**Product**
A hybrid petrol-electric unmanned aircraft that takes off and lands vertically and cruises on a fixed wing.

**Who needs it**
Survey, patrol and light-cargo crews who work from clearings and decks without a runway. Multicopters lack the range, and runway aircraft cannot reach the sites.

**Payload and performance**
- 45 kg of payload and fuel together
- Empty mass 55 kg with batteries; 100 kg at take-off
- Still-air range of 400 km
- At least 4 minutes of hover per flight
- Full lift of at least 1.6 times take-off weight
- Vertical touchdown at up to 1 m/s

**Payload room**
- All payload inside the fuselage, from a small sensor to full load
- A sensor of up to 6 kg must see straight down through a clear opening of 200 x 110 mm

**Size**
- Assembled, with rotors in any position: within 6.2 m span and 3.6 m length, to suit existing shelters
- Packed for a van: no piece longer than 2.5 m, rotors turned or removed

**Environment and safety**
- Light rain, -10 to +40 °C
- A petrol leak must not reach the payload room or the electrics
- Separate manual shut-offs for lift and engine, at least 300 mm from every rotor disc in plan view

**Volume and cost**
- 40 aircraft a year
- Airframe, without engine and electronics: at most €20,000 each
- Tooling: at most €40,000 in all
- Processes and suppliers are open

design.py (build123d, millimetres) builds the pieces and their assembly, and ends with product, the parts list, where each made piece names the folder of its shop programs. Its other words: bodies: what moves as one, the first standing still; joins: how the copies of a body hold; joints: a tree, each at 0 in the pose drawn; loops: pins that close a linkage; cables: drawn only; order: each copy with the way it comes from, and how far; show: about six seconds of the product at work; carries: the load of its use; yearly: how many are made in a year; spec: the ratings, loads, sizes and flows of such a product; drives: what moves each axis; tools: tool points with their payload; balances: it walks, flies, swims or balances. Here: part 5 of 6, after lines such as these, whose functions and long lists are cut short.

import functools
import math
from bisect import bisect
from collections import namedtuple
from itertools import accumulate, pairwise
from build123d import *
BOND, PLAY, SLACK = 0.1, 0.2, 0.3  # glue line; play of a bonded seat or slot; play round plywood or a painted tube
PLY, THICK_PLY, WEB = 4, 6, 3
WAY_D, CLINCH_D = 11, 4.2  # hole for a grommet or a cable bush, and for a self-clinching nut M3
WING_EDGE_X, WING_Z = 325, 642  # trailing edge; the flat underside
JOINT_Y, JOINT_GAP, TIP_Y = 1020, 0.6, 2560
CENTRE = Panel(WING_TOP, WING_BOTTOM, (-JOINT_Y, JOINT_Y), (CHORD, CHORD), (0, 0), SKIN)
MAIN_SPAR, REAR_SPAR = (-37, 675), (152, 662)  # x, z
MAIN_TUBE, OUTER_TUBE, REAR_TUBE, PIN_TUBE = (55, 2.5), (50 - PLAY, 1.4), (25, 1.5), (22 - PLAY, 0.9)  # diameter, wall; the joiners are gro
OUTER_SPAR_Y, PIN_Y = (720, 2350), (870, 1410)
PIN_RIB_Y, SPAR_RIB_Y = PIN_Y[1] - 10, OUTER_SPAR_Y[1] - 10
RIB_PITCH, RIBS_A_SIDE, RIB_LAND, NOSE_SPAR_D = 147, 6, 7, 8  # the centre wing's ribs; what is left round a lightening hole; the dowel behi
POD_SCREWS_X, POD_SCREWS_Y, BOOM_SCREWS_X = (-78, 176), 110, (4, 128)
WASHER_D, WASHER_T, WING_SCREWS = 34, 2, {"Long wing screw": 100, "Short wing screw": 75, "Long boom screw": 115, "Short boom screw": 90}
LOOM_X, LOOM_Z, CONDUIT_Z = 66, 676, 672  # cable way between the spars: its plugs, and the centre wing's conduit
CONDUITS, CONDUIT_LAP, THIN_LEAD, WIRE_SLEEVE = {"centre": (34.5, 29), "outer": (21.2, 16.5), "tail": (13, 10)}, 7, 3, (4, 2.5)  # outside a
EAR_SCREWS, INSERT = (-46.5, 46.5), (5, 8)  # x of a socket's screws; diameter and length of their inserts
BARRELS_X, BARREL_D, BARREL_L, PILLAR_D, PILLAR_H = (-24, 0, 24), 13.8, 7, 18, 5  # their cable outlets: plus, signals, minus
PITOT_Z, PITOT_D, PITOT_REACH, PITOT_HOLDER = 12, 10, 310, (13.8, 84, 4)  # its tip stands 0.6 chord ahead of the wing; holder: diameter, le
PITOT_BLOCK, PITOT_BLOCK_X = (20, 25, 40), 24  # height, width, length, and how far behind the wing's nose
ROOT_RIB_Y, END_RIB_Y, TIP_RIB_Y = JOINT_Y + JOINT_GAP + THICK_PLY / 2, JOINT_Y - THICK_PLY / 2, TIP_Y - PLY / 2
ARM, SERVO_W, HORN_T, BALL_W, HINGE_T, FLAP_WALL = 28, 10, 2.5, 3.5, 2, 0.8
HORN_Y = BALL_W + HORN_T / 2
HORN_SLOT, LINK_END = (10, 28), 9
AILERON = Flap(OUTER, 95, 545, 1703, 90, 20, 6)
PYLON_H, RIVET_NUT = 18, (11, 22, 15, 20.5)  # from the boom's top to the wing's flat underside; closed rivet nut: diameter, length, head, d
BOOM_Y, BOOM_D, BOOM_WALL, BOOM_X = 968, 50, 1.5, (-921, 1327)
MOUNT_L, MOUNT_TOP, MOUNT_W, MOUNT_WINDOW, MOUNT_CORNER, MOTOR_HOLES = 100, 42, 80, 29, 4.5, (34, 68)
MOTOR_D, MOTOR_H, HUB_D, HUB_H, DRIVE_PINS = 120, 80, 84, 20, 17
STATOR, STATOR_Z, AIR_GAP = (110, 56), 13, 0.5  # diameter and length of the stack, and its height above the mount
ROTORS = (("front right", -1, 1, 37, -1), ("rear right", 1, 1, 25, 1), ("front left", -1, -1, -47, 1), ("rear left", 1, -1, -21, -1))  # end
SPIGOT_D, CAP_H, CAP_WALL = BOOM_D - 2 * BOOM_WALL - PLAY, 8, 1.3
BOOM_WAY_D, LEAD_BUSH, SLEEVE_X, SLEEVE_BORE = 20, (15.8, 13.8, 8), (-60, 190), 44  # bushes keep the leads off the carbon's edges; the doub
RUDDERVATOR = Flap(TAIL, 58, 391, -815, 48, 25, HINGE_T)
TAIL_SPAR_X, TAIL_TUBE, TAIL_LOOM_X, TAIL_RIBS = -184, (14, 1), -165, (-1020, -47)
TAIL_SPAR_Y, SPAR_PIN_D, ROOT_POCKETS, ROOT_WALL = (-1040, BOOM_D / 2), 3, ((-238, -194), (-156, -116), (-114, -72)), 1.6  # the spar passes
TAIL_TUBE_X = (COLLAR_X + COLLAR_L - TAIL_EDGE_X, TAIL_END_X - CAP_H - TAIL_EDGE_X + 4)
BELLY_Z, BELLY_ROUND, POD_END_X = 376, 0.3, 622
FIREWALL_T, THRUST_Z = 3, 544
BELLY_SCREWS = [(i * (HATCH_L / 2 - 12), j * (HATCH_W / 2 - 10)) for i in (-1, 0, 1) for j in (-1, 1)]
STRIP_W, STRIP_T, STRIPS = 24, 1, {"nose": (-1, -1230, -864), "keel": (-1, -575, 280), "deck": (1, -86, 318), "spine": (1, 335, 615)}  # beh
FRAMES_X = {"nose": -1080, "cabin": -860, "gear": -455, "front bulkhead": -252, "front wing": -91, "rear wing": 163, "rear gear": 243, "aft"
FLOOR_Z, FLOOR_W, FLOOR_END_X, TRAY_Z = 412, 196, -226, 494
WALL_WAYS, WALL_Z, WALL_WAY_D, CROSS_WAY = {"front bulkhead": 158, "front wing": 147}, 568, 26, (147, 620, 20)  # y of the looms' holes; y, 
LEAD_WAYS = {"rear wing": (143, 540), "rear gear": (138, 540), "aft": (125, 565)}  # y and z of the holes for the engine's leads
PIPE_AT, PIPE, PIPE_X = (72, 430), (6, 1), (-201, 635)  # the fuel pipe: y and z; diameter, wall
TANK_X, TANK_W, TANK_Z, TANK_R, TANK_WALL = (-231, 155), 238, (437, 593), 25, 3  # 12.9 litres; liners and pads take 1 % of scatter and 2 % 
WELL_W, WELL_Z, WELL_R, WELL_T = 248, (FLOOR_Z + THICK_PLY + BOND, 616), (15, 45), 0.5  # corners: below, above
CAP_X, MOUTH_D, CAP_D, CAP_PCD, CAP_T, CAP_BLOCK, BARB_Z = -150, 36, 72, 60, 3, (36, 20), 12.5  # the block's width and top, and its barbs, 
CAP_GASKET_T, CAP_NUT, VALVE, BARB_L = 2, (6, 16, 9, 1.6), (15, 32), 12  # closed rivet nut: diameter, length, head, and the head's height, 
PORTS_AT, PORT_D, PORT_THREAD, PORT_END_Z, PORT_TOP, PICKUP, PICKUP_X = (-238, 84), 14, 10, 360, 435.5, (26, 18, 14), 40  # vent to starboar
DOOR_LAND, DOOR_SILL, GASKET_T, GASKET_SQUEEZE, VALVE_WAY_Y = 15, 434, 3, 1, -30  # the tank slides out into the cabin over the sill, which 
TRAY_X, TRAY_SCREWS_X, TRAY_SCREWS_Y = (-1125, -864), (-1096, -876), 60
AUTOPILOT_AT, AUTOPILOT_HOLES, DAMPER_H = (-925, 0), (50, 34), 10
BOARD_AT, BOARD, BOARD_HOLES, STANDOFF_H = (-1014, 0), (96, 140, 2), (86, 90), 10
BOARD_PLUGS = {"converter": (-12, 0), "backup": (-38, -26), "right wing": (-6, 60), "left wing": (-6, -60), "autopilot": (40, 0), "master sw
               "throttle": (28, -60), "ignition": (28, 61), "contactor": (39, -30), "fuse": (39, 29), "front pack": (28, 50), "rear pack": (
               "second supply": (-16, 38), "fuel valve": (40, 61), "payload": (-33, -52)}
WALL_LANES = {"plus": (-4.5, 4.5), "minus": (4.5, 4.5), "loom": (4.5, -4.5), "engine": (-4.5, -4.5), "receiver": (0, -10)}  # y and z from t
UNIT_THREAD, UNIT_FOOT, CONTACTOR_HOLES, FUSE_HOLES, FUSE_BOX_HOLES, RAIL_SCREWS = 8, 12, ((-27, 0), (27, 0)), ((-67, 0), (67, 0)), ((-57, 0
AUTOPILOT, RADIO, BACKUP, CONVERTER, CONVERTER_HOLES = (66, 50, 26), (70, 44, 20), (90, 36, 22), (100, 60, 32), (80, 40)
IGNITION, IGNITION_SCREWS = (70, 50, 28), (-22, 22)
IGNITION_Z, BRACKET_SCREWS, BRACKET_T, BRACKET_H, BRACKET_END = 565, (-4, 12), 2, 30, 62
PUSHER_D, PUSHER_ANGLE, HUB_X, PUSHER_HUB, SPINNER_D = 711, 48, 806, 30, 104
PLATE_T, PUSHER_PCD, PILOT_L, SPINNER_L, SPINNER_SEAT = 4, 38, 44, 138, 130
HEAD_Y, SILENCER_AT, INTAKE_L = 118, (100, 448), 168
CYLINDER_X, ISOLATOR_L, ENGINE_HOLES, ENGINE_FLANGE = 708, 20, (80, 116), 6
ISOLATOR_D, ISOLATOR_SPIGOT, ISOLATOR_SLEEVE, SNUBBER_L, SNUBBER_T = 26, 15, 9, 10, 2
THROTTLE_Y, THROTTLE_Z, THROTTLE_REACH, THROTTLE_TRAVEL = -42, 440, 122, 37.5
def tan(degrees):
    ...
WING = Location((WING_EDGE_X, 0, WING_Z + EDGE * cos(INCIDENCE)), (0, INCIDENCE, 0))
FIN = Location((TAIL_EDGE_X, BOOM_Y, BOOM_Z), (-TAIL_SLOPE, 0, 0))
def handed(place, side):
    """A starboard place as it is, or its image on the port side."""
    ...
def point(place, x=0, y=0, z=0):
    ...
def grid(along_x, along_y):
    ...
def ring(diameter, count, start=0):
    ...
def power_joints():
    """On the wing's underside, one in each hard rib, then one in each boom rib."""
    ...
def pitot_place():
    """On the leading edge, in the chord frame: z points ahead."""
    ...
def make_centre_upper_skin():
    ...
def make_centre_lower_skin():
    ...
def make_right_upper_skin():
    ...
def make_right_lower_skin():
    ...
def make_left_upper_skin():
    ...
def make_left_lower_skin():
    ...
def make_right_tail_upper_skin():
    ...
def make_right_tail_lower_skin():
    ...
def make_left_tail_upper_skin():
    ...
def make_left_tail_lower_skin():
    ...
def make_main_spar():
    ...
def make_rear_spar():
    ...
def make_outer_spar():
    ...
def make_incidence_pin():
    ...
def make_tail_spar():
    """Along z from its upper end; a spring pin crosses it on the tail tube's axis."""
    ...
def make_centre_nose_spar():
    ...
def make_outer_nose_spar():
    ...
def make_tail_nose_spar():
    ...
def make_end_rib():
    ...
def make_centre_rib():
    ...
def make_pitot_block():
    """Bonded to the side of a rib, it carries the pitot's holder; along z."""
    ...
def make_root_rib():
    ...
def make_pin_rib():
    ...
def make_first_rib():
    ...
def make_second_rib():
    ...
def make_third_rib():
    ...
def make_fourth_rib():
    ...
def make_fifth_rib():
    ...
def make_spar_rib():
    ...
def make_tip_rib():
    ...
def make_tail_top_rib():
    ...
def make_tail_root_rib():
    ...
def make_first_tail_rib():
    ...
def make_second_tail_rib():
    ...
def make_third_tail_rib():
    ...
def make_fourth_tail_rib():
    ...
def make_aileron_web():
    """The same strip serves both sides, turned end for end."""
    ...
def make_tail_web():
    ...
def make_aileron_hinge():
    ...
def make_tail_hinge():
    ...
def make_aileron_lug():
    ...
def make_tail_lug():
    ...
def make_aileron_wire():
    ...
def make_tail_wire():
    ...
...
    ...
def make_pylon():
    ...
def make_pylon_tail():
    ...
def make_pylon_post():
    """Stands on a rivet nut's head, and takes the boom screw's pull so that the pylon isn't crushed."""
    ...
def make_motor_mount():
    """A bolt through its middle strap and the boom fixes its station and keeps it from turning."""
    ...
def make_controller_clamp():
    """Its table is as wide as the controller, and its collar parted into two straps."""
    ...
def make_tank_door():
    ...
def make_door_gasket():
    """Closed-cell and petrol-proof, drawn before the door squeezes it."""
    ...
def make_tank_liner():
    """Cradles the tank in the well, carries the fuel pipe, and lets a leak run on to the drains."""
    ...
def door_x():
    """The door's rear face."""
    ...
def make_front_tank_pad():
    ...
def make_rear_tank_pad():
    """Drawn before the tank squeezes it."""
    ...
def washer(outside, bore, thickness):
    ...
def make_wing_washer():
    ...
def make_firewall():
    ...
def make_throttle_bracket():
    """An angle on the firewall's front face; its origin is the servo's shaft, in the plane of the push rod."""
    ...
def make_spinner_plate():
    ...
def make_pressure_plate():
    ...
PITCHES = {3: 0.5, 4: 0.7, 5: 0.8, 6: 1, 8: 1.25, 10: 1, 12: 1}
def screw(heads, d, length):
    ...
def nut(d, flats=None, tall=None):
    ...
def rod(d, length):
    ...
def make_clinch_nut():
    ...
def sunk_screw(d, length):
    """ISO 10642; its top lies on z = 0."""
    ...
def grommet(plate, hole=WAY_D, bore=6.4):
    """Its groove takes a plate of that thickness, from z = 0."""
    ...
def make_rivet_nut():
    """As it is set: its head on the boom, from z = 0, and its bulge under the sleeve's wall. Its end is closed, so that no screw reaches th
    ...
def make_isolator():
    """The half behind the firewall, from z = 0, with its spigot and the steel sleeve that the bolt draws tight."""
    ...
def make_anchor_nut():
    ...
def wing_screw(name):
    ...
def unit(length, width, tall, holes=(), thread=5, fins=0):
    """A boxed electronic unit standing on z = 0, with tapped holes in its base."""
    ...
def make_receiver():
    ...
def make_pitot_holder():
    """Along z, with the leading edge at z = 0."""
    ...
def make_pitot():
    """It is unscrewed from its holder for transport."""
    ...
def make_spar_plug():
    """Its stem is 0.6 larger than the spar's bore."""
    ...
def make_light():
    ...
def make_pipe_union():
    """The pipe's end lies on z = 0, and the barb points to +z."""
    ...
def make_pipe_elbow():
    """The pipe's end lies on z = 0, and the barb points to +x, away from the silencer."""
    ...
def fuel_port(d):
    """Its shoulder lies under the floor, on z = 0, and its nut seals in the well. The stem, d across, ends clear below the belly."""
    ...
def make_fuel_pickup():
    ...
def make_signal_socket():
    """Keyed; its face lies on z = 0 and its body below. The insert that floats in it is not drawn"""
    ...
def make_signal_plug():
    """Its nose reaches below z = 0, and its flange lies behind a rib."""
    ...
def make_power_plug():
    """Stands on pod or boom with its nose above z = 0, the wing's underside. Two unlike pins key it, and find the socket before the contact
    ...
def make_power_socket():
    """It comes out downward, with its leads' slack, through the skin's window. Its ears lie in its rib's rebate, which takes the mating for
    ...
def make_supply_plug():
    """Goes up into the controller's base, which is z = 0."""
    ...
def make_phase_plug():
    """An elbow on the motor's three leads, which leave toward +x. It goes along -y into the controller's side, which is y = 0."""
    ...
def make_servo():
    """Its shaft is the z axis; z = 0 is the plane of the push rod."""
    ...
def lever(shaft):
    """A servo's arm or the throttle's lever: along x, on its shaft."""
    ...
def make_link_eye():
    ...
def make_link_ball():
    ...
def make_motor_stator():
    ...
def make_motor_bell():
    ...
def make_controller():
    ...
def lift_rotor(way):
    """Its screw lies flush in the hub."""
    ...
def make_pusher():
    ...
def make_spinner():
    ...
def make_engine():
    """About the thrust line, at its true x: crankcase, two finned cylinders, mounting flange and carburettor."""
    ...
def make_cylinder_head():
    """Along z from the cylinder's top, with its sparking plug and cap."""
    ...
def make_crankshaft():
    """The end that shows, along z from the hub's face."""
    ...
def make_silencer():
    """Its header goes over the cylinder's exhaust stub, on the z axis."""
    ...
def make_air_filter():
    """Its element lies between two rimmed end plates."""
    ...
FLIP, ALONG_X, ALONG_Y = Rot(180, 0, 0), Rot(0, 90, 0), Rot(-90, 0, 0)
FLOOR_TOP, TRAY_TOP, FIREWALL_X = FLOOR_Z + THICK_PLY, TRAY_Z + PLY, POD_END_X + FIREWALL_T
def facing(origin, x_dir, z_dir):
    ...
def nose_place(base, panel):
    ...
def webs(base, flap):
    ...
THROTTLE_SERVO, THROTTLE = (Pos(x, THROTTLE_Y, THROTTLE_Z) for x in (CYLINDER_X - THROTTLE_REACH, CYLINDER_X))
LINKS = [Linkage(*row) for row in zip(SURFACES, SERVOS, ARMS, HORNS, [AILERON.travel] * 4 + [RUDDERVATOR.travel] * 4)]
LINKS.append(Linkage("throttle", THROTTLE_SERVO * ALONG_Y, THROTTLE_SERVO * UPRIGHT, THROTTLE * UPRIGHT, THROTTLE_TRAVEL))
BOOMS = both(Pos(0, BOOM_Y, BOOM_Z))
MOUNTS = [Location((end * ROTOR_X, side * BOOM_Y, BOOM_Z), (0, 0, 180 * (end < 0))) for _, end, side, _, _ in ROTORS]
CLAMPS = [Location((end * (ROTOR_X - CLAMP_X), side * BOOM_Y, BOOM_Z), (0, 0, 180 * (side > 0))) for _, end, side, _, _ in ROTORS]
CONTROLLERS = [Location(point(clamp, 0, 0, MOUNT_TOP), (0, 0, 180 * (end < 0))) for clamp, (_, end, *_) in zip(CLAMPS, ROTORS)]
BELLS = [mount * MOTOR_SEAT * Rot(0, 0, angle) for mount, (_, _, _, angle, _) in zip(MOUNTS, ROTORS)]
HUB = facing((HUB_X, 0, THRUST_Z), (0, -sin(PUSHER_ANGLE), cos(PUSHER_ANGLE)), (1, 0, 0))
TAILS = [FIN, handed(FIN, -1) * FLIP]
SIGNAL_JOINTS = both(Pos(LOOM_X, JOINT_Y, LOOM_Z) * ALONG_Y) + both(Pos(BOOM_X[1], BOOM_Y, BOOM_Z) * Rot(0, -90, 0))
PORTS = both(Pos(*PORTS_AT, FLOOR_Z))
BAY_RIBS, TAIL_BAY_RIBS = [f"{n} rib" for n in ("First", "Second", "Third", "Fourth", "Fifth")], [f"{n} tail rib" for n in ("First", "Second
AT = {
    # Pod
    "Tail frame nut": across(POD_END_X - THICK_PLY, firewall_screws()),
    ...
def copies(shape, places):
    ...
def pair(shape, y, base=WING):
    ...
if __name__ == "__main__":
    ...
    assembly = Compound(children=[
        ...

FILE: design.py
        *copies(make_pipe_union(), AT["Pipe union"]),  # Pipe union
        *copies(make_pipe_elbow(), AT["Pipe elbow"]),  # Pipe elbow
        *copies(make_tank_liner(), AT["Tank liner"]),  # Tank liner
        *copies(make_front_tank_pad(), AT["Front tank pad"]),  # Front tank pad
        *copies(make_rear_tank_pad(), AT["Rear tank pad"]),  # Rear tank pad
        Pos(door_x() - WEB, 0, 0) * make_tank_door(),  # Tank door-1
        Pos(door_x() - GASKET_SQUEEZE, 0, 0) * make_door_gasket(),  # Door gasket-1
        *copies(make_anchor_nut(), AT["Door nut"]),  # Door nut
        *copies(screw("button", 4, 16), AT["Door screw"]),  # Door screw
        *copies(grommet(WELL_T, bore=PIPE[0] - 0.5), AT["Bulkhead grommet"]),  # Bulkhead grommet
        *copies(grommet(PLY), AT["Pipe grommet"]),  # Pipe grommet
        *copies(grommet(WEB, bore=THIN_LEAD), AT["Door grommet"]),  # Door grommet
        Pos(PICKUP_X, 0, TANK_Z[0] + TANK_WALL) * make_fuel_pickup(),  # Fuel pickup-1
        PORTS[1] * fuel_port(PORT_D),  # Filler coupling-1
        PORTS[0] * fuel_port(PORT_THREAD),  # Vent nipple-1
        *copies(nut(PORT_THREAD, 16, 5), AT["Port nut"]),  # Port nut

        Pos(POD_END_X, 0, 0) * make_firewall(),  # Firewall-1
        *copies(screw("button", 5, 12), AT["Firewall screw"]),  # Firewall screw
        *copies(grommet(FIREWALL_T), AT["Grommet"]),  # Grommet
        *copies(make_isolator(), AT["Isolator"]),  # Isolator
        *copies(washer(ISOLATOR_D, ISOLATOR_SLEEVE, SNUBBER_L), AT["Isolator ring"]),  # Isolator ring
        *copies(washer(ISOLATOR_D, 6.4, SNUBBER_T), AT["Snubbing washer"]),  # Snubbing washer
        *copies(screw("cap", 6, 50), AT["Engine screw"]),  # Engine screw
        *copies(nut(6), AT["Engine nut"]),  # Engine nut
        Pos(0, 0, THRUST_Z) * make_engine(),  # Engine-1
        *copies(make_cylinder_head(), AT["Cylinder head"]),  # Cylinder head
        HUB * make_crankshaft(),  # Crankshaft-1
        LINKS[-1].horn * lever(39.9),  # Throttle lever-1
        *copies(make_silencer(), AT["Silencer"]),  # Silencer
        Pos(CYLINDER_X, 0, THRUST_Z - INTAKE_L) * make_air_filter(),  # Air filter-1
        facing((POD_END_X, 0, IGNITION_Z), (0, 1, 0), (-1, 0, 0)) * unit(*IGNITION, [(y, 0) for y in IGNITION_SCREWS], 4),  # Ignition-1
        *copies(screw("button", 4, 10), AT["Ignition screw"]),  # Ignition screw
        THROTTLE_SERVO * make_throttle_bracket(),  # Throttle bracket-1
        *copies(screw("button", 4, 12), AT["Bracket screw"]),  # Bracket screw
        *copies(nut(4), AT["Bracket nut"]),  # Bracket nut
        *copies(screw("button", 3, 8), AT["Throttle servo screw"]),  # Throttle servo screw
        *copies(make_clinch_nut(), AT["Throttle servo nut"]),  # Throttle servo nut
        HUB * make_spinner_plate(),  # Spinner plate-1
        HUB * Pos(0, 0, PLATE_T + PUSHER_HUB) * FLIP * make_pusher(),  # Pusher-1
        HUB * Pos(0, 0, PLATE_T + PUSHER_HUB) * make_pressure_plate(),  # Pressure plate-1
        *copies(screw("cap", 5, 50), AT["Pusher screw"]),  # Pusher screw
        HUB * Pos(0, 0, PLATE_T / 2) * make_spinner(),  # Spinner-1
        HUB * Pos(0, 0, PLATE_T / 2 + SPINNER_SEAT) * screw("cap", 5, 100),  # Spinner screw-1

        WING * make_centre_upper_skin(),  # Centre upper skin-1
        WING * make_centre_lower_skin(),  # Centre lower skin-1
        Pos(MAIN_SPAR[0], -JOINT_Y, MAIN_SPAR[1]) * ALONG_Y * make_main_spar(),  # Main spar-1
        Pos(REAR_SPAR[0], -JOINT_Y, REAR_SPAR[1]) * ALONG_Y * make_rear_spar(),  # Rear spar-1
        *pair(make_end_rib(), END_RIB_Y),  # End rib
        *copies(make_hard_rib(), AT["Hard rib"]),  # Hard rib
        *copies(make_boom_rib(), AT["Boom rib"]),  # Boom rib
        *copies(make_centre_rib(), AT["Centre rib"]),  # Centre rib
        nose_place(WING, CENTRE) * make_centre_nose_spar(),  # Centre nose spar-1
        *copies(make_wing_washer(), AT["Wing washer"]),  # Wing washer
        *copies(wing_screw("Long wing screw"), AT["Long wing screw"]),  # Long wing screw
        *copies(wing_screw("Short wing screw"), AT["Short wing screw"]),  # Short wing screw
        *copies(wing_screw("Long boom screw"), AT["Long boom screw"]),  # Long boom screw
        *copies(wing_screw("Short boom screw"), AT["Short boom screw"]),  # Short boom screw
        WING * pitot_place() * make_pitot_holder(),  # Pitot holder-1
        WING * pitot_place() * make_pitot(),  # Pitot-1
        WING * pitot_place() * Pos(0, 0, -PITOT_BLOCK_X) * make_pitot_block(),  # Pitot block-1
        *copies(conduit("Centre conduit"), AT["Centre conduit"]),  # Centre conduit
        *copies(washer(INSERT[0] - BOND, 3, INSERT[1]), AT["Socket insert"]),  # Socket insert
        *copies(screw("button", 3, 10), AT["Socket screw"]),  # Socket screw
        *copies(make_power_socket(), power_joints()),  # Power socket
        *copies(make_power_plug(), power_joints()),  # Power plug
        *copies(make_signal_socket(), SIGNAL_JOINTS),  # Signal socket
        *copies(make_signal_plug(), SIGNAL_JOINTS),  # Signal plug
        WING * make_right_upper_skin(),  # Right upper skin-1
        WING * make_right_lower_skin(),  # Right lower skin-1
        WING * make_left_upper_skin(),  # Left upper skin-1
        WING * make_left_lower_skin(),  # Left lower skin-1
        *copies(make_outer_spar(), AT["Outer spar"]),  # Outer spar
        *copies(make_incidence_pin(), AT["Incidence pin"]),  # Incidence pin
        *pair(make_root_rib(), ROOT_RIB_Y),  # Root rib
        *pair(make_pin_rib(), PIN_RIB_Y),  # Pin rib
        *pair(make_spar_rib(), SPAR_RIB_Y),  # Spar rib
        *pair(make_tip_rib(), TIP_RIB_Y),  # Tip rib
        *copies(make_first_rib(), AT["First rib"]),  # First rib
        *copies(make_second_rib(), AT["Second rib"]),  # Second rib
        *copies(make_third_rib(), AT["Third rib"]),  # Third rib
        *copies(make_fourth_rib(), AT["Fourth rib"]),  # Fourth rib
        *copies(make_fifth_rib(), AT["Fifth rib"]),  # Fifth rib
        *copies(make_outer_nose_spar(), AT["Outer nose spar"]),  # Outer nose spar
        *copies(make_receiver(), AT["Satellite receiver"]),  # Satellite receiver
        *copies(conduit("Root conduit"), AT["Root conduit"]),  # Root conduit
        *copies(conduit("Outer conduit"), AT["Outer conduit"]),  # Outer conduit
        *copies(conduit("Wire sleeve"), AT["Wire sleeve"]),  # Wire sleeve
        *copies(make_aileron_web(), webs(WING, AILERON)),  # Aileron web
        *copies(make_aileron_hinge(), AT["Aileron hinge"]),  # Aileron hinge
        *copies(make_aileron_lug(), AT["Aileron lug"]),  # Aileron lug
        *copies(make_aileron_wire(), AT["Aileron wire"]),  # Aileron wire
        *copies(make_aileron(), AT["Aileron"]),  # Aileron
        *copies(make_aileron_rib(), AT["Aileron rib"]),  # Aileron rib
        *copies(make_aileron_end(), AT["Aileron end"]),  # Aileron end
        *copies(make_aileron_horn(), AT["Aileron"]),  # Aileron horn
        AT["Position light"][0] * make_light(),  # Green light-1
        AT["Position light"][1] * make_light(),  # Red light-1

        *copies(make_boom(), BOOMS),  # Boom
        *copies(make_boom_sleeve(), BOOMS),  # Boom sleeve
        *copies(make_rivet_nut(), AT["Rivet nut"]),  # Rivet nut
        *copies(make_boom_cap(), AT["Boom cap"]),  # Boom cap
        *copies(make_plug_plate(), AT["Plug plate"]),  # Plug plate
        *copies(washer(BOOM_WAY_D - PLAY, 17, 15), AT["Boom bush"]),  # Boom bush
        *copies(washer(*LEAD_BUSH), AT["Lead bush"]),  # Lead bush
        *copies(make_pylon(), BOOMS),  # Pylon
        *copies(make_pylon_tail(), BOOMS),  # Pylon tail
        *copies(make_pylon_post(), AT["Pylon post"]),  # Pylon post
        *copies(make_motor_mount(), MOUNTS),  # Motor mount
        *copies(screw("cap", 4, 16), AT["Mount screw"]),  # Mount screw
        *copies(screw("cap", 5, 65), AT["Cross bolt"]),  # Cross bolt
        *copies(nut(5), AT["Cross nut"]),  # Cross nut
        *copies(make_motor_stator(), AT["Motor stator"]),  # Motor stator
        *copies(make_motor_bell(), BELLS),  # Motor bell
        *copies(screw("cap", 5, 12), AT["Motor screw"]),  # Motor screw
        *copies(make_controller_clamp(), CLAMPS),  # Controller clamp
        *copies(screw("cap", 4, 16), AT["Clamp screw"]),  # Clamp screw

        *copies(make_controller(), CONTROLLERS),  # Speed controller
        *copies(make_supply_plug(), CONTROLLERS),  # Supply plug
        *copies(make_phase_plug(), AT["Phase plug"]),  # Phase plug
        *copies(screw("cap", 4, 16), AT["Controller screw"]),  # Controller screw
        *copies(lift_rotor(1), AT["CCW rotor"]),  # CCW rotor
        *copies(lift_rotor(-1), AT["CW rotor"]),  # CW rotor
        *copies(sunk_screw(8, 35), AT["Rotor screw"]),  # Rotor screw

        *copies(make_tail_tube(), TAILS),  # Tail tube
        *copies(make_tail_collar(), AT["Tail collar"]),  # Tail collar
        *copies(make_boom_cap(), AT["Tail cap"]),  # Tail cap
        *copies(screw("cap", 5, 65), AT["Collar screw"]),  # Collar screw
        *copies(nut(5), AT["Collar nut"]),  # Collar nut
        *copies(make_tail_root(), TAILS),  # Tail root
        *copies(make_tail_spar(), AT["Tail spar"]),  # Tail spar
        *copies(rod(SPAR_PIN_D, BOOM_D), AT["Spar pin"]),  # Spar pin
        *copies(make_spar_plug(), AT["Spar plug"]),  # Spar plug
        *copies(washer(WAY_D - PLAY, 9, 15), AT["Cable bush"]),  # Cable bush
        *pair(make_tail_top_rib(), TAIL_RIBS[0], FIN),  # Tail top rib
        *pair(make_tail_root_rib(), TAIL_RIBS[1], FIN),  # Tail root rib
        *copies(make_first_tail_rib(), AT["First tail rib"]),  # First tail rib
        *copies(make_second_tail_rib(), AT["Second tail rib"]),  # Second tail rib
        *copies(make_third_tail_rib(), AT["Third tail rib"]),  # Third tail rib
        *copies(make_fourth_tail_rib(), AT["Fourth tail rib"]),  # Fourth tail rib
        *copies(make_tail_nose_spar(), AT["Tail nose spar"]),  # Tail nose spar
        *copies(conduit("Upper tail conduit"), AT["Upper tail conduit"]),  # Upper tail conduit
        *copies(conduit("Lower tail conduit"), AT["Lower tail conduit"]),  # Lower tail conduit
        *copies(make_tail_web(), webs(FIN, RUDDERVATOR)),  # Tail web
        *copies(make_tail_hinge(), AT["Tail hinge"]),  # Tail hinge
        *copies(make_tail_lug(), AT["Tail lug"]),  # Tail lug
        *copies(make_tail_wire(), AT["Tail wire"]),  # Tail wire
        *copies(screw("pan", 3.5, 9.5), AT["Wire screw"]),  # Wire screw
        *copies(make_ruddervator(), AT["Ruddervator"]),  # Ruddervator
        *copies(make_ruddervator_rib(), AT["Ruddervator rib"]),  # Ruddervator rib
        *copies(make_ruddervator_end(), AT["Ruddervator end"]),  # Ruddervator end
        *copies(make_tail_horn(), AT["Ruddervator"]),  # Tail horn
        FIN * make_right_tail_upper_skin(),  # Right tail upper skin-1
        FIN * make_right_tail_lower_skin(),  # Right tail lower skin-1
        handed(FIN, -1) * make_left_tail_upper_skin(),  # Left tail upper skin-1
        handed(FIN, -1) * make_left_tail_lower_skin(),  # Left tail lower skin-1
        Location() * make_right_apex(),  # Right apex-1
        Location() * make_left_apex(),  # Left apex-1
        *copies(washer(9, 4.3, 0.8), AT["Apex washer"]),  # Apex washer
        *copies(screw("button", 4, 20), AT["Apex screw"]),  # Apex screw
        *copies(nut(4), AT["Apex nut"]),  # Apex nut

        *copies(make_servo_frame(), AT["Servo frame"]),  # Servo frame
        *copies(make_right_servo_hatch(), AT["Right servo hatch"]),  # Right servo hatch
        *copies(make_left_servo_hatch(), AT["Left servo hatch"]),  # Left servo hatch
        *copies(screw("pan", 2.2, 9.5), AT["Hatch screw"]),  # Hatch screw
        *copies(make_servo(), AT["Servo"]),  # Servo
        *copies(lever(15.9), AT["Servo arm"]),  # Servo arm
        *copies(screw("pan", 2.9, 9.5), AT["Servo screw"]),  # Servo screw
        *copies(make_link_eye(), AT["Link eye"]),  # Link eye
        *copies(make_link_ball(), AT["Link eye"]),  # Link ball
        *copies(rod(3, AILERON.reach - 2 * LINK_END), AT["Push rod"][:4]),  # Aileron rod
        *copies(rod(3, RUDDERVATOR.reach - 2 * LINK_END), AT["Push rod"][4:8]),  # Tail rod
        AT["Push rod"][8] * rod(3, THROTTLE_REACH - 2 * LINK_END),  # Throttle rod-1
        *copies(screw("button", 3, 10), AT["Arm screw"]),  # Arm screw
        *copies(screw("button", 3, 16), AT["Horn screw"]),  # Horn screw
        *copies(nut(3), AT["Horn nut"]),  # Horn nut
    ])


# ---------------------------------------------------------------- pieces

WHITE, BLACK, AL7075, AL6061 = "#e2e3e3 paint", "black paint", "aluminium 7075-T6", "aluminium 6061-T6"
ENGINE = "petrol engine: two-stroke twin-cylinder motor, 170 cc, 12 kW, air-cooled, with carburettor and crank sensor"
MOTOR = f"brushless outrunner motor {MOTOR_D} x {MOTOR_H}, stator {STATOR[0]} x {STATOR[1]}, 45 rpm/V, 24S, 120 A continuous, 175 A and 11 kW peak, ventilated, with two sealed ball bearings"
SERVO = "brushless servo 40 x 20, 8.4 V, 5 N m at stall and 1.2 N m continuous, steel gears, with its arm"
LATCH, BALL_LINK = "flush push-button toggle latch", "ball link M3"
CARBON, CARBON_DENSITY = "#1c1c1c plastic", 1.55
CONDUIT_GRAMS = dict(zip(CONDUITS.values(), (65, 32, 20)))  # a metre


def made(material, finish, *names):
    return {name: {"folder": name.lower().replace(" ", "_"), "material": material, "finish": finish} for name in names}


def standard(size, *names, finish="blackened steel"):
    return {name: {"bought": size, "finish": finish} for name in names}


def bought(what, finish, material, grams, *threads):
    return {"bought": what, "finish": finish, "material": material, "grams": grams, **({"threads": list(threads)} if threads else {})}


def carbon_tube(diameter, wall, length, finish=CARBON, more=""):
    grams = math.pi * (diameter - wall) * wall * length * CARBON_DENSITY / 1000
    return bought(f"roll-wrapped carbon tube {diameter:.0f} x {diameter - 2 * wall:.0f}, {length:.0f} long{more}", finish, "carbon fibre", round(grams))


def thread(d, start, end, male=False):
    return {"male": male, "d": d, "pitch": PITCHES[d], "from": list(start), "to": list(end)}


def tapped(d, points, start=0, end=UNIT_THREAD):
    return [thread(d, (x, y, start), (x, y, end)) for x, y in points]


SKINS = [f"{part} {face} skin" for part in ("Centre", "Right", "Left", "Right tail", "Left tail") for face in ("upper", "lower")]
FRAMES = ["Nose frame", "Cabin frame", "Front gear frame", "Front wing frame", "Front bulkhead", "Rear wing frame", "Rear gear frame", "Aft frame", "Tail frame"]
WING_RIBS, FIN_RIBS, SEAM_STRIPS = ["Root rib", "Pin rib", "Spar rib", "Tip rib"], ["Tail top rib", "Tail root rib"], [f"{name.capitalize()} strip" for name in STRIPS]

PIECES = {
    **made("ABS", WHITE, "Right pod shell", "Left pod shell", "Canopy", *SKINS, "Aileron", "Ruddervator", "Aileron end", "Ruddervator end"),
    **made("ABS", "black plastic", "Servo frame", *SEAM_STRIPS),
    **made("foam", "black rubber", "Tank liner", "Front tank pad", "Rear tank pad", "Door gasket"),
    **made("rubber NBR", "black rubber", "Cap gasket"),
    **made("ASA", WHITE, "Right apex", "Left apex", "Tail root", "Pylon", "Pylon tail"),
    **made("ASA", "grey plastic", "Right servo hatch", "Left servo hatch"),
    **made("HDPE", "#ece9dc plastic", "Fuel tank"),
    **made("plywood", "plywood", *FRAMES, "Sill", "Canopy rim", "Floor", "Battery tray", "Battery stop", "Tray ledge", "Avionics tray", "Deck plate"),
    **made("plywood", "plywood", "Front keelson", "Rear keelson", "Plug plate", "Tank door"),
    **made("plywood", "plywood", "Hard rib", "End rib", "Centre rib", *WING_RIBS, *BAY_RIBS, *FIN_RIBS, *TAIL_BAY_RIBS, "Aileron rib", "Ruddervator rib"),
    **made("spruce", "spruce", "Longeron", "Aileron web", "Tail web", "Centre nose spar", "Outer nose spar", "Tail nose spar", "Pitot block"),
    **made(AL7075, WHITE, "Landing bow"),
    **made(AL6061, WHITE, "Tail collar"),
    "Tail cap": {"folder": "boom_cap", "material": AL6061, "finish": WHITE},
    **made(AL6061, "aluminium", "Boom rib", "Wing beam", "Wing spacer", "Pylon post", "Gear plate", "Gear cleat", "Bay lug", "Canopy stud", "Aileron hinge", "Tail hinge", "Aileron lug", "Tail lug", "Pressure plate", "Fuel pipe"),
    **made(AL6061, BLACK, "Boom cap", "Motor mount", "Controller clamp", "Firewall", "Spinner plate", "Aileron horn", "Tail horn"),
    **made(AL6061, WHITE, "Wing washer"),
    **made("aluminium 5052-H32", "aluminium", "Throttle bracket", "Tank well", "Rear bulkhead"),
    **made("aluminium 5052-H32", WHITE, "Belly hatch", "Bay hatch"),
    **made("stainless steel 304", "stainless steel", "Aileron wire", "Tail wire"),
    **made("FR4", "green plastic", "Signal board"),
    # Machine screws that have no lock nut are set with medium threadlocker. Drive pins and hub bolts, not the centre screws, turn the propellers
    **standard("ISO7380 M3x6", "Board screw"),
    **standard("ISO7380 M3x8", "Avionics screw", "Throttle servo screw"),
    **standard("ISO7380 M3x10", "Arm screw", "Converter screw", "Socket screw"),
    **standard("ISO7380 M3x16", "Horn screw"),
    **standard("ISO7380 M4x8", "Belly screw"),
    **standard("ISO7380 M4x10", "Stud screw", "Ignition screw"),
    **standard("ISO7380 M4x12", "Bracket screw"),
    **standard("ISO7380 M4x16", "Door screw", "Cap screw"),
    **standard("ISO7380 M4x20", "Apex screw", finish="stainless steel"),
    **standard("ISO7380 M5x12", "Tray screw", "Firewall screw"),
    **standard("ISO7380 M5x16", "Track screw", "Lug bolt"),
    **standard("ISO7380 M5x20", "Beam screw", "Unit screw", "Inlet screw"),
    **standard("ISO7380 M5x25", "Bay screw", finish="stainless steel"),
    **standard("ISO7380 M6x20", "Cleat bolt"),
    **standard("ISO7380 M6x35", "Bow screw"),
    **standard("ISO10642 M3x16", "Floor screw"),
    **standard("ISO10642 M8x35", "Rotor screw", finish="stainless steel"),
    **standard("ISO4762 M4x16", "Mount screw", "Clamp screw", "Controller screw", finish="stainless steel"),
    **standard("ISO4762 M5x12", "Motor screw"),
    **standard("ISO4762 M5x50", "Pusher screw"),
    **standard("ISO4762 M5x65", "Collar screw", finish="stainless steel"),
    **standard("ISO4762 M5x65", "Cross bolt"),
    **standard("ISO4762 M5x100", "Spinner screw"),
    **standard("ISO4762 M6x50", "Engine screw"),
    **standard("TAPPING 2.2x9.5", "Hatch screw"),
    **standard("TAPPING 2.9x9.5", "Servo screw"),
    **standard("TAPPING 3.5x9.5", "Wire screw", finish="stainless steel"),
    **standard("ISO10511 M3", "Horn nut", "Rail nut", finish="zinc steel"),
    **standard("ISO10511 M4", "Apex nut", "Bracket nut", finish="zinc steel"),
    **standard("ISO7040 M5", "Collar nut", finish="zinc steel"),
    **standard("ISO7040 M5", "Cross nut"),
    **standard("ISO7040 M6", "Engine nut", finish="zinc steel"),
    **standard("ISO4035 M6", "Antenna nut", finish="zinc steel"),
    **standard("ISO4035 M10x1", "Port nut", finish="zinc steel"),
    **standard("ISO4035 M12x1", "Switch nut", finish="zinc steel"),
    **standard("ISO7089 M3", "Rail washer", finish="zinc steel"),
    **standard("ISO7089 M4", "Apex washer", finish="stainless steel"),
    **standard("ISO7089 M6", "Cleat washer", finish="zinc steel"),
    **standard("ISO7089 M6", "Antenna washer", finish="zinc steel"),
    **standard("CLINCH M3", "Throttle servo nut", finish="zinc steel"),
    **standard(f"ROD M3x{AILERON.reach - 2 * LINK_END}", "Aileron rod"),
    **standard(f"ROD M3x{RUDDERVATOR.reach - 2 * LINK_END}", "Tail rod"),
    **standard(f"ROD M3x{THROTTLE_REACH - 2 * LINK_END}", "Throttle rod"),
    **{name: bought("tee nut M5 with four prongs", "zinc steel", "steel", 2, thread(5, (0, 0, -1.2), (0, 0, THICK_PLY - 0.5))) for name in ("Tail frame nut", "Ledge nut", "Floor nut", "Inlet nut")},
    **{name: bought(f"thumb screw M8 x {length} with a nylon locking patch", "#c8101e paint", "steel", length // 2, thread(8, (0, 0, 0), (0, 0, -length), True)) for name, length in WING_SCREWS.items()},
    **{name: bought(f"bond-on anchor nut M4{more}", "zinc steel", "steel", 2, thread(4, (0, 0, 0), (0, 0, 5))) for name, more in (("Anchor nut", ""), ("Door nut", ", with a sealing insert"))},
    "Rivet nut": bought("knurled steel rivet nut M8, closed end, grip 1 to 3.5", "zinc steel", "steel", 10, thread(8, (0, 0, -8), (0, 0, -RIVET_NUT[3]))) | {"set": True},
    "Cap nut": bought("aluminium rivet nut M4, closed end, with a seal under its head, grip 2 to 4", "aluminium", "aluminium", 1, thread(4, (0, 0, -6), (0, 0, 1 - CAP_NUT[1]))) | {"set": True},
    "Socket insert": bought("bond-in threaded insert M3 x 8", "brass", "brass", 1, thread(3, (0, 0, 0), (0, 0, INSERT[1]))),
    "Spar pin": bought("spring pin ISO 8752, 3 x 50", "stainless steel", "steel", 2),
    "Spar plug": bought("push-in plug for tube 14 x 1", "#e2e3e3 plastic", "silicone rubber", 1),
    **{name: bought(f"corrugated conduit {size[0]} x {size[1]}, {run_length(name)} long", "black plastic", "PA6", round(CONDUIT_GRAMS[size] * run_length(name) / 1000)) for name, (size, *_) in RUNS.items() if size in CONDUIT_GRAMS},
    "Wire sleeve": bought(f"nylon tube 4 x 2.5, {run_length('Wire sleeve')} long", "white plastic", "PA6", 3),
    # The ABS skins take little torsion, so the main spar holds the booms against twisting
    "Main spar": carbon_tube(*MAIN_TUBE, 2 * JOINT_Y, more=", half its plies lengthwise and half crossed at 45 degrees"),
    "Rear spar": carbon_tube(*REAR_TUBE, 2 * JOINT_Y),
    "Outer spar": carbon_tube(*OUTER_TUBE, OUTER_SPAR_Y[1] - OUTER_SPAR_Y[0], more=", ground to telescope"),
    "Incidence pin": carbon_tube(*PIN_TUBE, PIN_Y[1] - PIN_Y[0], more=", ground to telescope"),
    "Tail spar": carbon_tube(*TAIL_TUBE, TAIL_SPAR_Y[1] - TAIL_SPAR_Y[0]),
    "Boom": carbon_tube(BOOM_D, BOOM_WALL, BOOM_X[1] - BOOM_X[0], WHITE),
    "Boom sleeve": carbon_tube(SPIGOT_D, (SPIGOT_D - SLEEVE_BORE) / 2, SLEEVE_X[1] - SLEEVE_X[0], more=", ground to telescope"),
    "Tail tube": carbon_tube(BOOM_D, BOOM_WALL, TAIL_TUBE_X[1] - TAIL_TUBE_X[0], WHITE),
    "Bulkhead grommet": bought("membrane grommet for an 11 hole in thin sheet, sealing on 6", "black rubber", "rubber FKM", 1),
    "Door grommet": bought("membrane grommet for an 11 hole in 3 mm plate, sealing on 3", "black rubber", "rubber FKM", 1),
    "Pipe grommet": bought("grommet for an 11 hole in 4 mm plate", "black rubber", "rubber FKM", 1),
    "Grommet": bought("grommet for an 11 hole in 3 mm plate", "black rubber", "rubber FKM", 1),
    "Cable bush": bought("cable bush 10.8 x 9 x 15", "black plastic", "PA6", 1),
    "Boom bush": bought("cable bush 19.8 x 17 x 15", "black plastic", "PA6", 1),
    "Lead bush": bought("cable bush 15.8 x 13.8 x 8", "black plastic", "PA6", 1),
    "Bow spacer": bought("spacer 12 x 6.4 x 6", "aluminium", "aluminium", 1),
    "Bay spacer": bought("spacer 12 x 5.3 x 6", "aluminium", "aluminium", 1),
    "Tray foot": bought("spacer 15 x 5.3 x 5", "aluminium", "aluminium", 2),
    "Track nut": bought("sliding nut M5 for T-track", "zinc steel", "steel", 9, thread(5, (0, 0, -3.5), (0, 0, 2.2))),
    "Payload socket": bought("panel socket M12, four poles, 4 A, with its cap", "black plastic", "PA6", 12, thread(12, (0, 0, 0), (0, 0, 14), True)),
    "Standoff": bought("tapped spacer M3 x 10", "brass", "brass", 2, thread(3, (0, 0, 0), (0, 0, STANDOFF_H))),
    "Damper": bought("rubber mount 10 x 10, M3 male and female", "black rubber", "rubber", 2, thread(3, (0, 0, 0), (0, 0, 5)), thread(3, (0, 0, DAMPER_H), (0, 0, DAMPER_H + 6), True)),
    "Isolator": bought("fail-safe engine mount 26 across, with spigot and steel sleeve", "black rubber", "rubber NBR", 20),
    "Isolator ring": bought("rebound ring 26 x 9 x 10 for a fail-safe engine mount", "black rubber", "rubber NBR", 6),
    "Snubbing washer": bought("washer 26 x 6.4 x 2", "zinc steel", "steel", 8),
    "Cargo rail": bought("T-track 19 x 9.5, 559 long, drilled and countersunk", "aluminium", "aluminium", 163),
    "Battery strap": bought("webbing strap 25 wide with cam buckle", "black fabric", "fabric", 35),
    "Latch case": bought(LATCH, "dark grey paint", "aluminium", 28),
    "Latch lever": bought(LATCH, "stainless steel", "aluminium", 16),
    "Latch keeper": bought("keeper for a flush toggle latch", "dark grey paint", "aluminium", 12),
    "Link eye": bought(BALL_LINK, "black plastic", "PA6-GF30", 1, thread(3, (18, 0, 0), (LINK_END - 1, 0, 0))),
    "Link ball": bought(BALL_LINK, "brass", "brass", 1),
    "Servo": bought(SERVO, "black paint", "aluminium", 76),
    "Servo arm": bought(SERVO, "black paint", "aluminium", 5, *tapped(3, [(ARM, 0)], BALL_W, BALL_W + 3)),
    "Motor stator": bought(MOTOR, BLACK, "aluminium", 1650, *tapped(5, grid(*MOTOR_HOLES), 0, 9)),
    "Motor bell": bought(MOTOR, BLACK, "aluminium", 900, *tapped(8, [(0, 0)], MOTOR_H, MOTOR_H - 18)),
    "Speed controller": bought("motor speed controller, 110 V, 150 A, 200 A for 10 s, potted, with telemetry and sockets for supply and phases", BLACK, "aluminium", 400),
    "Supply plug": bought("keyed plug, two 7 mm contacts for 150 A, 200 A for 10 s, and three for signals", "black plastic", "PA6", 22),
    "Phase plug": bought("keyed elbow plug, three 7 mm contacts for 150 A, 200 A for 10 s", "black plastic", "PA6", 28),
    "CCW rotor": bought("carbon propeller 48 x 20, anticlockwise", "#1c1c1c plastic", "carbon fibre", 400),
    "CW rotor": bought("carbon propeller 48 x 20, clockwise", "#1c1c1c plastic", "carbon fibre", 400),
    "Engine": bought(ENGINE, "aluminium", "aluminium", 2500),
    "Cylinder head": bought(ENGINE, "#7b7c7e paint", "aluminium", 130),
    "Crankshaft": bought(ENGINE, "steel", "steel", 400, *tapped(5, ring(PUSHER_PCD, 6), 0, -14), *tapped(5, [(0, 0)], PILOT_L, PILOT_L - 16)),
    "Throttle lever": bought(ENGINE, "steel", "steel", 12, *tapped(3, [(ARM, 0)], BALL_W, BALL_W + 3)),
    "Silencer": bought("can silencer with its clamp, 22 bore", "aluminium", "aluminium", 230),
    "Air filter": bought("air filter with its clamp, 38 bore", "aluminium", "aluminium", 110),
    "Ignition": bought("twin ignition unit 8.4 V 6 W, with tachometer output", "aluminium", "aluminium", 190, *tapped(4, [(y, 0) for y in IGNITION_SCREWS])),
    "Pusher": bought("laminated beech propeller 28 x 20", "#dfc08a paint", "beech", 300),
    "Spinner": bought("carbon spinner, 104 across", BLACK, "carbon fibre", 90),
    "Tank cap": bought("bolt-on tank flange 72, with pickup stub, two barbs of 6 bore and hose clips", "black plastic", "acetal (POM)", 45, thread(PORT_THREAD, (-CAP_BLOCK[0] / 2, 0, BARB_Z), (8 - CAP_BLOCK[0] / 2, 0, BARB_Z))),
    "Fuel valve": bought("solenoid petrol valve, shut without current, 8.4 V 2 W, 2 bore, M10 x 1, with hose clip", "brass", "brass", 35, thread(PORT_THREAD, (0, 0, 0), (0, 0, -7), True)),
    "Pipe union": bought("compression union for 6 pipe, with barb and hose clip", "aluminium", "aluminium", 4),
    "Pipe elbow": bought("compression elbow for 6 pipe, with barb and hose clip", "aluminium", "aluminium", 4),
    "Drain tube": bought("bond-in flanged drain tube 8 x 58", "aluminium", "aluminium", 3),
    "Filler coupling": bought("self-closing fuel filling coupling, bulkhead type M10 x 1, with seal and hose clip", "aluminium", "aluminium", 22, thread(PORT_THREAD, (0, 0, 0), (0, 0, PORT_TOP - FLOOR_Z - 10), True)),
    "Vent nipple": bought("bulkhead hose nipple M10 x 1, 6 bore, with seal and hose clip", "aluminium", "aluminium", 10, thread(PORT_THREAD, (0, 0, 0), (0, 0, PORT_TOP - FLOOR_Z - 10), True)),
    "Fuel pickup": bought("weighted felt pickup filter", "white fabric", "felt", 20),
    "Battery plug": bought("polarised latching plug, two shrouded 10 mm contacts for 300 A, 600 A for 10 s, and four for signals", "black plastic", "PA6", 55),
    "Battery": bought("lithium polymer pack 12S, 44.4 V, 22 Ah, 25 C, with protection board and thermistor", "dark grey plastic", "PC", 5500),
    "Fuse": bought("covered holder with a 400 A and a 10 A fuse, 125 V, sensors for volts and amps, and a shrouded socket for the packs' plug", "black plastic", "PA6", 190),
    "Stern inlet": bought("shrouded panel socket for the packs' plug, 300 A, 600 A for 10 s, 125 V", "black plastic", "PA6", 85),
    "Fuse box": bought("covered fuse box, two 200 A fuses, 125 V, with minus bar", "black plastic", "PA6", 240),
    "Contactor": bought("contactor 400 A 120 V, 600 A for 10 s, with precharge and terminal cover, coil 8.4 V 2 W", "black plastic", "PA6", 330),
    "Converter": bought("DC converter 60-110 V to 8.4 V, 40 A, 60 A for 10 s, with remote on and blocking diode", "aluminium", "aluminium", 340, *tapped(3, grid(*CONVERTER_HOLES))),
    "Backup battery": bought("lithium pack 2S, 7.4 V, 3 Ah, 20 C, with protection board and thermistor", "blue plastic", "PC", 150),
    "Autopilot": bought("autopilot 5 V 3 W, with two supply inputs, current-limited ports, two inertial units, barometer and two CAN ports", "#d2691e paint", "aluminium", 95, *tapped(3, grid(*AUTOPILOT_HOLES))),
    "Satellite receiver": bought("RTK satellite receiver with antenna and compass, CAN, 5 V 0.5 W", "black plastic", "ABS", 35),
    "Radio": bought("data link radio 5 V 3 W", "aluminium", "aluminium", 70),
    "Antenna": bought("rod antenna 900 MHz, M6 stud", "black plastic", "ABS", 25, thread(6, (0, 0, 0), (0, 0, 10), True)),
    **{f"{name} switch": bought(f"sealed {poles} switch 28 V 5 A, M12 x 1", "black plastic", "PA6", 20, thread(12, (0, 0, 0), (0, 0, 12), True)) for name, poles in (("Master", "two-pole"), ("Lift", "single-pole"), ("Ignition", "single-pole"))},
    "Pitot": bought("pitot-static boom 10 x 380, with airspeed sensor, 5 V, M10 root with coaxial contacts", "aluminium", "aluminium", 45, thread(PITOT_D, (0, 0, -10), (0, 0, PITOT_HOLDER[2]), True)),
    "Pitot holder": bought("bond-in holder M10 for a pitot boom, with coaxial socket", "aluminium", "aluminium", 16, thread(PITOT_D, (0, 0, -10), (0, 0, PITOT_HOLDER[2]))),
    "Green light": bought("position light, green LED, 8.4 V 1 W", "green plastic", "PC", 12),
    "Red light": bought("position light, red LED, 8.4 V 1 W", "red plastic", "PC", 12),
    "Power socket": bought("drawer socket with floating insert, two 8 mm contacts for 200 A, 350 A for 10 s, and twenty-four for 8 A", "black plastic", "PA6", 75),
    "Power plug": bought("drawer plug with guide pins, two shrouded 8 mm contacts for 200 A, 350 A for 10 s, and twenty-four for 8 A", "black plastic", "PA6", 65),
    "Signal socket": bought("keyed socket with floating insert, 12 x 7 A", "black plastic", "PA6", 10),
    "Signal plug": bought("keyed plug, 12 x 7 A", "black plastic", "PA6", 10),
}


# ---------------------------------------------------------------- what moves, and what is bonded


def xyz(vector):
    return [round(v, 3) + 0.0 for v in vector]


def called(name, *numbers):
    """Names of copies: those with these numbers, or all."""
    return [f"{name}-{n}" for n in numbers or range(1, len(AT.get(name, [name])) + 1)]


def share(name, k, of=2):
    """The numbers of the k-th of so many equal shares of a piece's copies."""
    count = len(AT[name]) // of
    return range((k - 1) * count + 1, k * count + 1)


def hinge(name, on, place, **more):
    return {"name": name, "type": "hinge", "on": on, "moves": name, "at": xyz(place.position), "axis": xyz(Plane(place).z_dir), **more}


def joined(how, firsts, seconds):
    return [[a, b, how] for a in firsts for b in seconds]


def surface(k):
    """The k-th control surface, its horn, its two ribs and its two ends."""
    flap, horn_name, n = ("Aileron", "Aileron horn", k) if k <= 4 else ("Ruddervator", "Tail horn", k - 4)
    return [f"{flap}-{n}", f"{horn_name}-{n}", *called(f"{flap} rib", 2 * n - 1, 2 * n), *called(f"{flap} end", 2 * n - 1, 2 * n)]


def push_rod(k):
    return f"Aileron rod-{k}" if k <= 4 else f"Tail rod-{k - 4}" if k <= 8 else "Throttle rod-1"


def rotor(k):
    way = ROTORS[k - 1][-1]
    return f"{'CCW' if way > 0 else 'CW'} rotor-{[row[-1] for row in ROTORS[:k]].count(way)}"


def inserts(n):
    """The two in the n-th hard rib, for its socket."""
    return called("Socket insert", *share("Socket insert", n))


def centre_ribs(k):
    """One side's, from the pod outward."""
    return called("Centre rib", *range(2 + (k - 1) * RIBS_A_SIDE, 2 + k * RIBS_A_SIDE))


BODIES, JOINTS, LOOPS, DRIVES = {"airframe": ["Right pod shell-1"]}, [], [], []
for k, (bell, (corner, *_, way)) in enumerate(zip(BELLS, ROTORS), 1):
    BODIES[f"{corner} rotor"] = [f"Motor bell-{k}", rotor(k), f"Rotor screw-{k}"]
    JOINTS.append(hinge(f"{corner} rotor", "airframe", bell if way > 0 else bell * FLIP))
    DRIVES.append({"joint": f"{corner} rotor", "by": [f"Motor stator-{k}", f"Motor bell-{k}"], "rated": 25, "peak": 36, "speed": 3000 * 6})
BODIES["pusher"] = ["Crankshaft-1", "Spinner plate-1", "Pusher-1", "Pressure plate-1", *called("Pusher screw"), "Spinner-1", "Spinner screw-1"]
JOINTS.append(hinge("pusher", "airframe", HUB * FLIP))
DRIVES.append({"joint": "pusher", "by": ["Engine-1", "Crankshaft-1"], "rated": 15, "peak": 20, "speed": 7000 * 6})
for k, link in enumerate(LINKS, 1):
    BODIES[f"{link.name} servo"] = [f"Servo arm-{k}", f"Link ball-{2 * k - 1}", f"Arm screw-{k}"]
    BODIES[f"{link.name} rod"] = [*called("Link eye", 2 * k - 1, 2 * k), push_rod(k)]
    BODIES[link.name] = [f"Link ball-{2 * k}", *([*surface(k), f"Horn screw-{k}", f"Horn nut-{k}"] if k <= 8 else ["Throttle lever-1", "Arm screw-10"])]
    JOINTS += [hinge(f"{link.name} servo", "airframe", link.arm, range=[-link.travel, link.travel]), hinge(f"{link.name} rod", f"{link.name} servo", link.arm * Pos(ARM, 0, 0)), hinge(link.name, "airframe", link.horn * Pos(0, 0, HORN_Y))]
    LOOPS.append({"between": [f"{link.name} rod", link.name], "at": xyz(point(link.horn, ARM)), "axis": xyz(Plane(link.horn).z_dir)})
    DRIVES.append({"joint": f"{link.name} servo", "by": [f"Servo-{k}", f"Servo arm-{k}"], "rated": 1.2, "peak": 5, "speed": 350})

SHELLS, CENTRE_SKINS = ["Right pod shell-1", "Left pod shell-1"], ["Centre upper skin-1", "Centre lower skin-1"]
CENTRE_FRAME, PITOT_RIB = [*called("Hard rib"), *called("End rib", 1, 2), *called("Centre rib")], centre_ribs(1)[1]
JOINS = [
    *joined("glue", SHELLS[:1], SHELLS[1:]),
    *joined("glue", SHELLS, [f"{name}-1" for name in (*FRAMES, *SEAM_STRIPS, "Sill")]),
    *joined("glue", ["Floor-1"], ["Cabin frame-1", "Front gear frame-1", "Front bulkhead-1"]),
    *joined("glue", ["Battery tray-1"], [*called("Battery stop"), *called("Tray foot")]),
    *joined("glue", called("Front keelson"), ["Floor-1", "Front gear frame-1", "Front wing frame-1", "Rear wing frame-1", "Gear plate-1", "Tank well-1"]),
    *joined("glue", called("Rear keelson"), ["Gear plate-2"]),
    *([cleat, keel, "glue"] for k, keel in enumerate([*called("Front keelson"), *called("Rear keelson")], 1) for cleat in called("Gear cleat", *share("Gear cleat", k, 4))),
    *joined("glue", [*called("Rear keelson"), *called("Longeron")], ["Rear wing frame-1", "Rear gear frame-1", "Aft frame-1", "Tail frame-1"]),
    *joined("glue", ["Tank well-1"], ["Floor-1", "Front bulkhead-1", "Front wing frame-1", *called("Tank liner"), *called("Drain tube")]),
    ["Tank well-1", "Rear bulkhead-1", "weld"],
    *(join for k in range(1, 5) for join in joined("glue", [f"Bay lug-{k}"], [f"Rear keelson-{(k + 1) // 2}", f"Bay spacer-{k}"])),
    *joined("glue", ["Deck plate-1"], ["Wing beam-1", "Rear wing frame-1", *called("Power plug", 1, 2)]),
    *joined("glue", ["Front bulkhead-1"], ["Door gasket-1", *called("Door nut")]),
    *joined("glue", ["Tank door-1"], called("Front tank pad")),
    *joined("glue", ["Rear bulkhead-1"], ["Rear wing frame-1", *called("Rear tank pad")]),
    *joined("glue", ["Avionics tray-1"], ["Radio-1", "Backup battery-1"]),
    *joined("glue", ["Canopy-1"], ["Canopy rim-1", *called("Latch keeper", 3, 4)]),
    *joined("glue", CENTRE_FRAME, ["Main spar-1", "Rear spar-1", *CENTRE_SKINS]),
    # ABS grows more than aluminium, so a boom rib takes epoxy only at the spars and along its short roof; the lower skin lies dry against it, clamped by the pylon's posts
    *joined("glue", called("Boom rib"), ["Main spar-1", "Rear spar-1", CENTRE_SKINS[0]]),
    *joined("glue", CENTRE_SKINS[:1], CENTRE_SKINS[1:]),
    *joined("glue", ["Centre nose spar-1"], [*CENTRE_SKINS, *called("Centre rib")]),
    *joined("glue", ["Pitot block-1"], [PITOT_RIB, "Pitot holder-1"]),
    *(join for n in (1, 2) for join in joined("glue", [f"Hard rib-{n}"], inserts(n))),
    # A tee nut's prongs and a clinch nut's knurl, which make the grip, are not drawn
    *joined("press", ["Tail frame-1"], called("Tail frame nut")),
    *joined("press", ["Floor-1"], called("Floor nut")),
    *joined("press", ["Rear gear frame-1"], called("Inlet nut")),
    *joined("press", ["Throttle bracket-1"], called("Throttle servo nut")),
    *joined("stake", called("Cap nut"), ["Fuel tank-1"]),
    *joined("clamp", ["Pipe union-1", "Pipe elbow-1"], ["Fuel pipe-1"]),
    ["Fuel pipe-1", "Bulkhead grommet-1", "press"],
    ["Fuel pickup-1", "Fuel tank-1", "rests"],
    *joined("clamp", ["Engine-1"], [*called("Silencer"), "Air filter-1"]),
    *([plug, socket, "snap"] for plug, socket in zip(called("Battery plug"), [*called("Battery"), "Fuse-1"])),
    # The straps are buckled, and the controllers' plugs hold by their sprung contacts and pull out by hand
    *([f"{name} plug-{k}", f"Speed controller-{k}", "press"] for name in ("Supply", "Phase") for k in range(1, 5)),
    *([f"Battery strap-{k}", f"Battery-{k}", "tie"] for k in (1, 2)),
    *(join for k in range(1, 9) for join in joined("glue", surface(k)[:1], surface(k)[1:])),
    *([f"Anchor nut-{k}", SHELLS[y < 0], "glue"] for k, (_, y) in enumerate(BELLY_SCREWS, 1)),
    *([f"{clamp}-{k}", f"Boom-{(k + 1) // 2}", "clamp"] for clamp in ("Motor mount", "Controller clamp") for k in range(1, 5)),
]

for k, (side, light) in enumerate((("Right", "Green"), ("Left", "Red")), 1):
    wing, fin = ([f"{side}{part} {face} skin-1" for face in ("upper", "lower")] for part in ("", " tail"))
    ribs, bay_ribs, fin_ribs, fin_bay_ribs = ([f"{name}-{k}" for name in names] for names in (WING_RIBS, BAY_RIBS, FIN_RIBS, TAIL_BAY_RIBS))
    wing_hinges, fin_hinges = ([copy for name in (f"{part} hinge", f"{part} lug") for copy in called(name, *share(name, k))] for part in ("Aileron", "Tail"))
    JOINS += [
        [f"Gear plate-{k}", ("Front gear frame-1", "Rear gear frame-1")[k - 1], "glue"],
        [f"Wing beam-{k}", ("Front wing frame-1", "Rear wing frame-1")[k - 1], "glue"],
        [f"Tray ledge-{k}", ("Nose frame-1", "Cabin frame-1")[k - 1], "glue"],
        *joined("press", [f"Tray ledge-{k}"], called("Ledge nut", *share("Ledge nut", k))),
        [f"Latch case-{k + 2}", SHELLS[k - 1], "glue"],
        *joined("glue", [f"End rib-{k}"], [f"Signal socket-{k}", f"Latch keeper-{k}"]),
        *joined("glue", [f"Root rib-{k}"], [f"Signal plug-{k}", f"Latch case-{k}"]),
        *joined("glue", [f"Pin rib-{k}"], [f"Root conduit-{k}", f"Wire sleeve-{k}"]),
        *joined("glue", [f"Centre conduit-{k}"], centre_ribs(k)),
        *joined("glue", [f"Outer conduit-{k}"], bay_ribs[2:]),
        [f"Satellite receiver-{k}", wing[1], "glue"],
        *joined("glue", [f"Upper tail conduit-{k}"], fin_bay_ribs[1:3]),
        [f"Lower tail conduit-{k}", f"Tail root rib-{k}", "glue"],
        [f"Spar pin-{k}", f"Tail tube-{k}", "press"],
        [f"Spar plug-{k}", f"Tail spar-{k}", "press"],
        *joined("glue", [*ribs, *bay_ribs, f"Outer nose spar-{k}", f"Aileron web-{k}"], wing),
        *joined("glue", [*ribs[:3], *bay_ribs], [f"Outer spar-{k}"]),
        *joined("glue", [*ribs[:2], bay_ribs[0]], [f"Incidence pin-{k}"]),
        *joined("glue", [f"Aileron web-{k}"], [*ribs[1:], *wing_hinges]),
        *joined("glue", wing[1:], [wing[0], *called("Servo frame", 2 * k - 1, 2 * k)]),
        [f"{light} light-1", wing[1], "glue"],
        *joined("glue", [f"Boom-{k}"], [f"Boom sleeve-{k}", f"Boom cap-{k}", f"Pylon-{k}", f"Pylon tail-{k}", *called("Lead bush", *share("Lead bush", k))]),
        *joined("stake", called("Rivet nut", *share("Rivet nut", k)), [f"Boom-{k}"]),
        *joined("glue", [f"Pylon-{k}"], [f"Pylon tail-{k}", f"Power plug-{k + 2}", *called("Pylon post", *share("Pylon post", k))]),
        *joined("glue", [f"Tail tube-{k}"], [f"Tail collar-{k}", f"Tail cap-{k}", f"Tail root-{k}"]),
        [f"Cable bush-{k}", f"Tail root-{k}", "glue"],
        [f"Signal socket-{k + 2}", f"Tail collar-{k}", "glue"],
        *joined("glue", [f"Plug plate-{k}"], [f"Boom-{k}", f"Signal plug-{k + 2}"]),
        *joined("glue", [f"Boom-{k}"], called("Boom bush", *share("Boom bush", k))),
        [f"Tail root-{k}", f"Tail root rib-{k}", "glue"],
        [f"{side} apex-1", f"Tail top rib-{k}", "glue"],
        *joined("glue", [*fin_ribs, *fin_bay_ribs], [f"Tail spar-{k}", *fin]),
        *joined("glue", [f"Tail nose spar-{k}"], fin),
        *joined("glue", [f"Tail spar-{k}"], [f"Tail tube-{k}", f"Tail root-{k}", f"{side} apex-1"]),
        *joined("glue", [f"Tail web-{k}"], [*fin, *fin_ribs, *fin_hinges]),
        *joined("glue", fin[1:], [fin[0], *called("Servo frame", 2 * k + 3, 2 * k + 4)]),
    ]


# ---------------------------------------------------------------- cables and hoses

RED, DARK, GREY, HOSE = "red rubber", "black rubber", "grey plastic", "yellow rubber"


def lead(d, finish, *corners):
    """Straight from corner to corner, with bends of more than three diameters' radius."""
    corners = [Vector(corner) for corner in corners]
    ways = [(b - a).normalized() for a, b in pairwise(corners)]
    through = [(corners[0], ways[0])]
    for corner, before, after in zip(corners[1:], ways, ways[1:]):
        back = max(3.2 * d * tan(before.get_angle(after) / 2), 2)
        through += [(corner - before * back, before), (corner + after * back, after)]
    return {"d": d, "finish": finish, "through": [["airframe", xyz(at), xyz(way)] for at, way in (*through, (corners[-1], ways[-1]))]}


def board_plug(name, z):
    """Up from a plug on the signal board to the height z."""
    x, y = (a + b for a, b in zip(BOARD_AT, BOARD_PLUGS[name]))
    return [(x, y, TRAY_TOP + STANDOFF_H + BOARD[2]), (x, y, z)]


def trunk(name, y, z, to):
    """From the signal board aft along the cabin's wall, as far as x = to."""
    return [*board_plug(name, z), (TRAY_X[1] - 36, y, z), (to, y, z)]


def lane(name, side, frame="front bulkhead"):
    """y and z of a cable that is tied along the pod's wall, in its place in a frame's hole."""
    return side * WALL_WAYS[frame] + WALL_LANES[name][0], WALL_Z + WALL_LANES[name][1]


def past_well(name, side):
    """Square through the front bulkhead and the front wing frame, outside the well."""
    return [(FRAMES_X[frame] + dx, *lane(name, side, frame)) for frame, dx in zip(WALL_WAYS, (20, -20))]


def into_plug(name, side, dx):
    """From its lane up into an outlet of the pod's power plug."""
    outlet = WING_Z - PILLAR_H - BARREL_L
    return [(LOOM_X + dx, *lane(name, side, "front wing")), (LOOM_X + dx, side * POD_SCREWS_Y, outlet - 15), (LOOM_X + dx, side * POD_SCREWS_Y, outlet)]


def to_engine(name, side):
    """From the signal board to the bay behind the aft frame."""
    way = [(FRAMES_X[frame], side * y, z) for frame, (y, z) in LEAD_WAYS.items()]
    y, z = lane("engine", side)
    return [*trunk(name, y, z - 8, FRAMES_X["cabin"] + 20), (FRAMES_X["cabin"] + 70, y, z), *past_well("engine", side), (-20, *lane("engine", side, "front wing")), (30, way[0][1], way[0][2]), *way, (way[-1][0] + 16, *way[-1][1:])]


def raised(at, z):
    return (*at[:2], z)
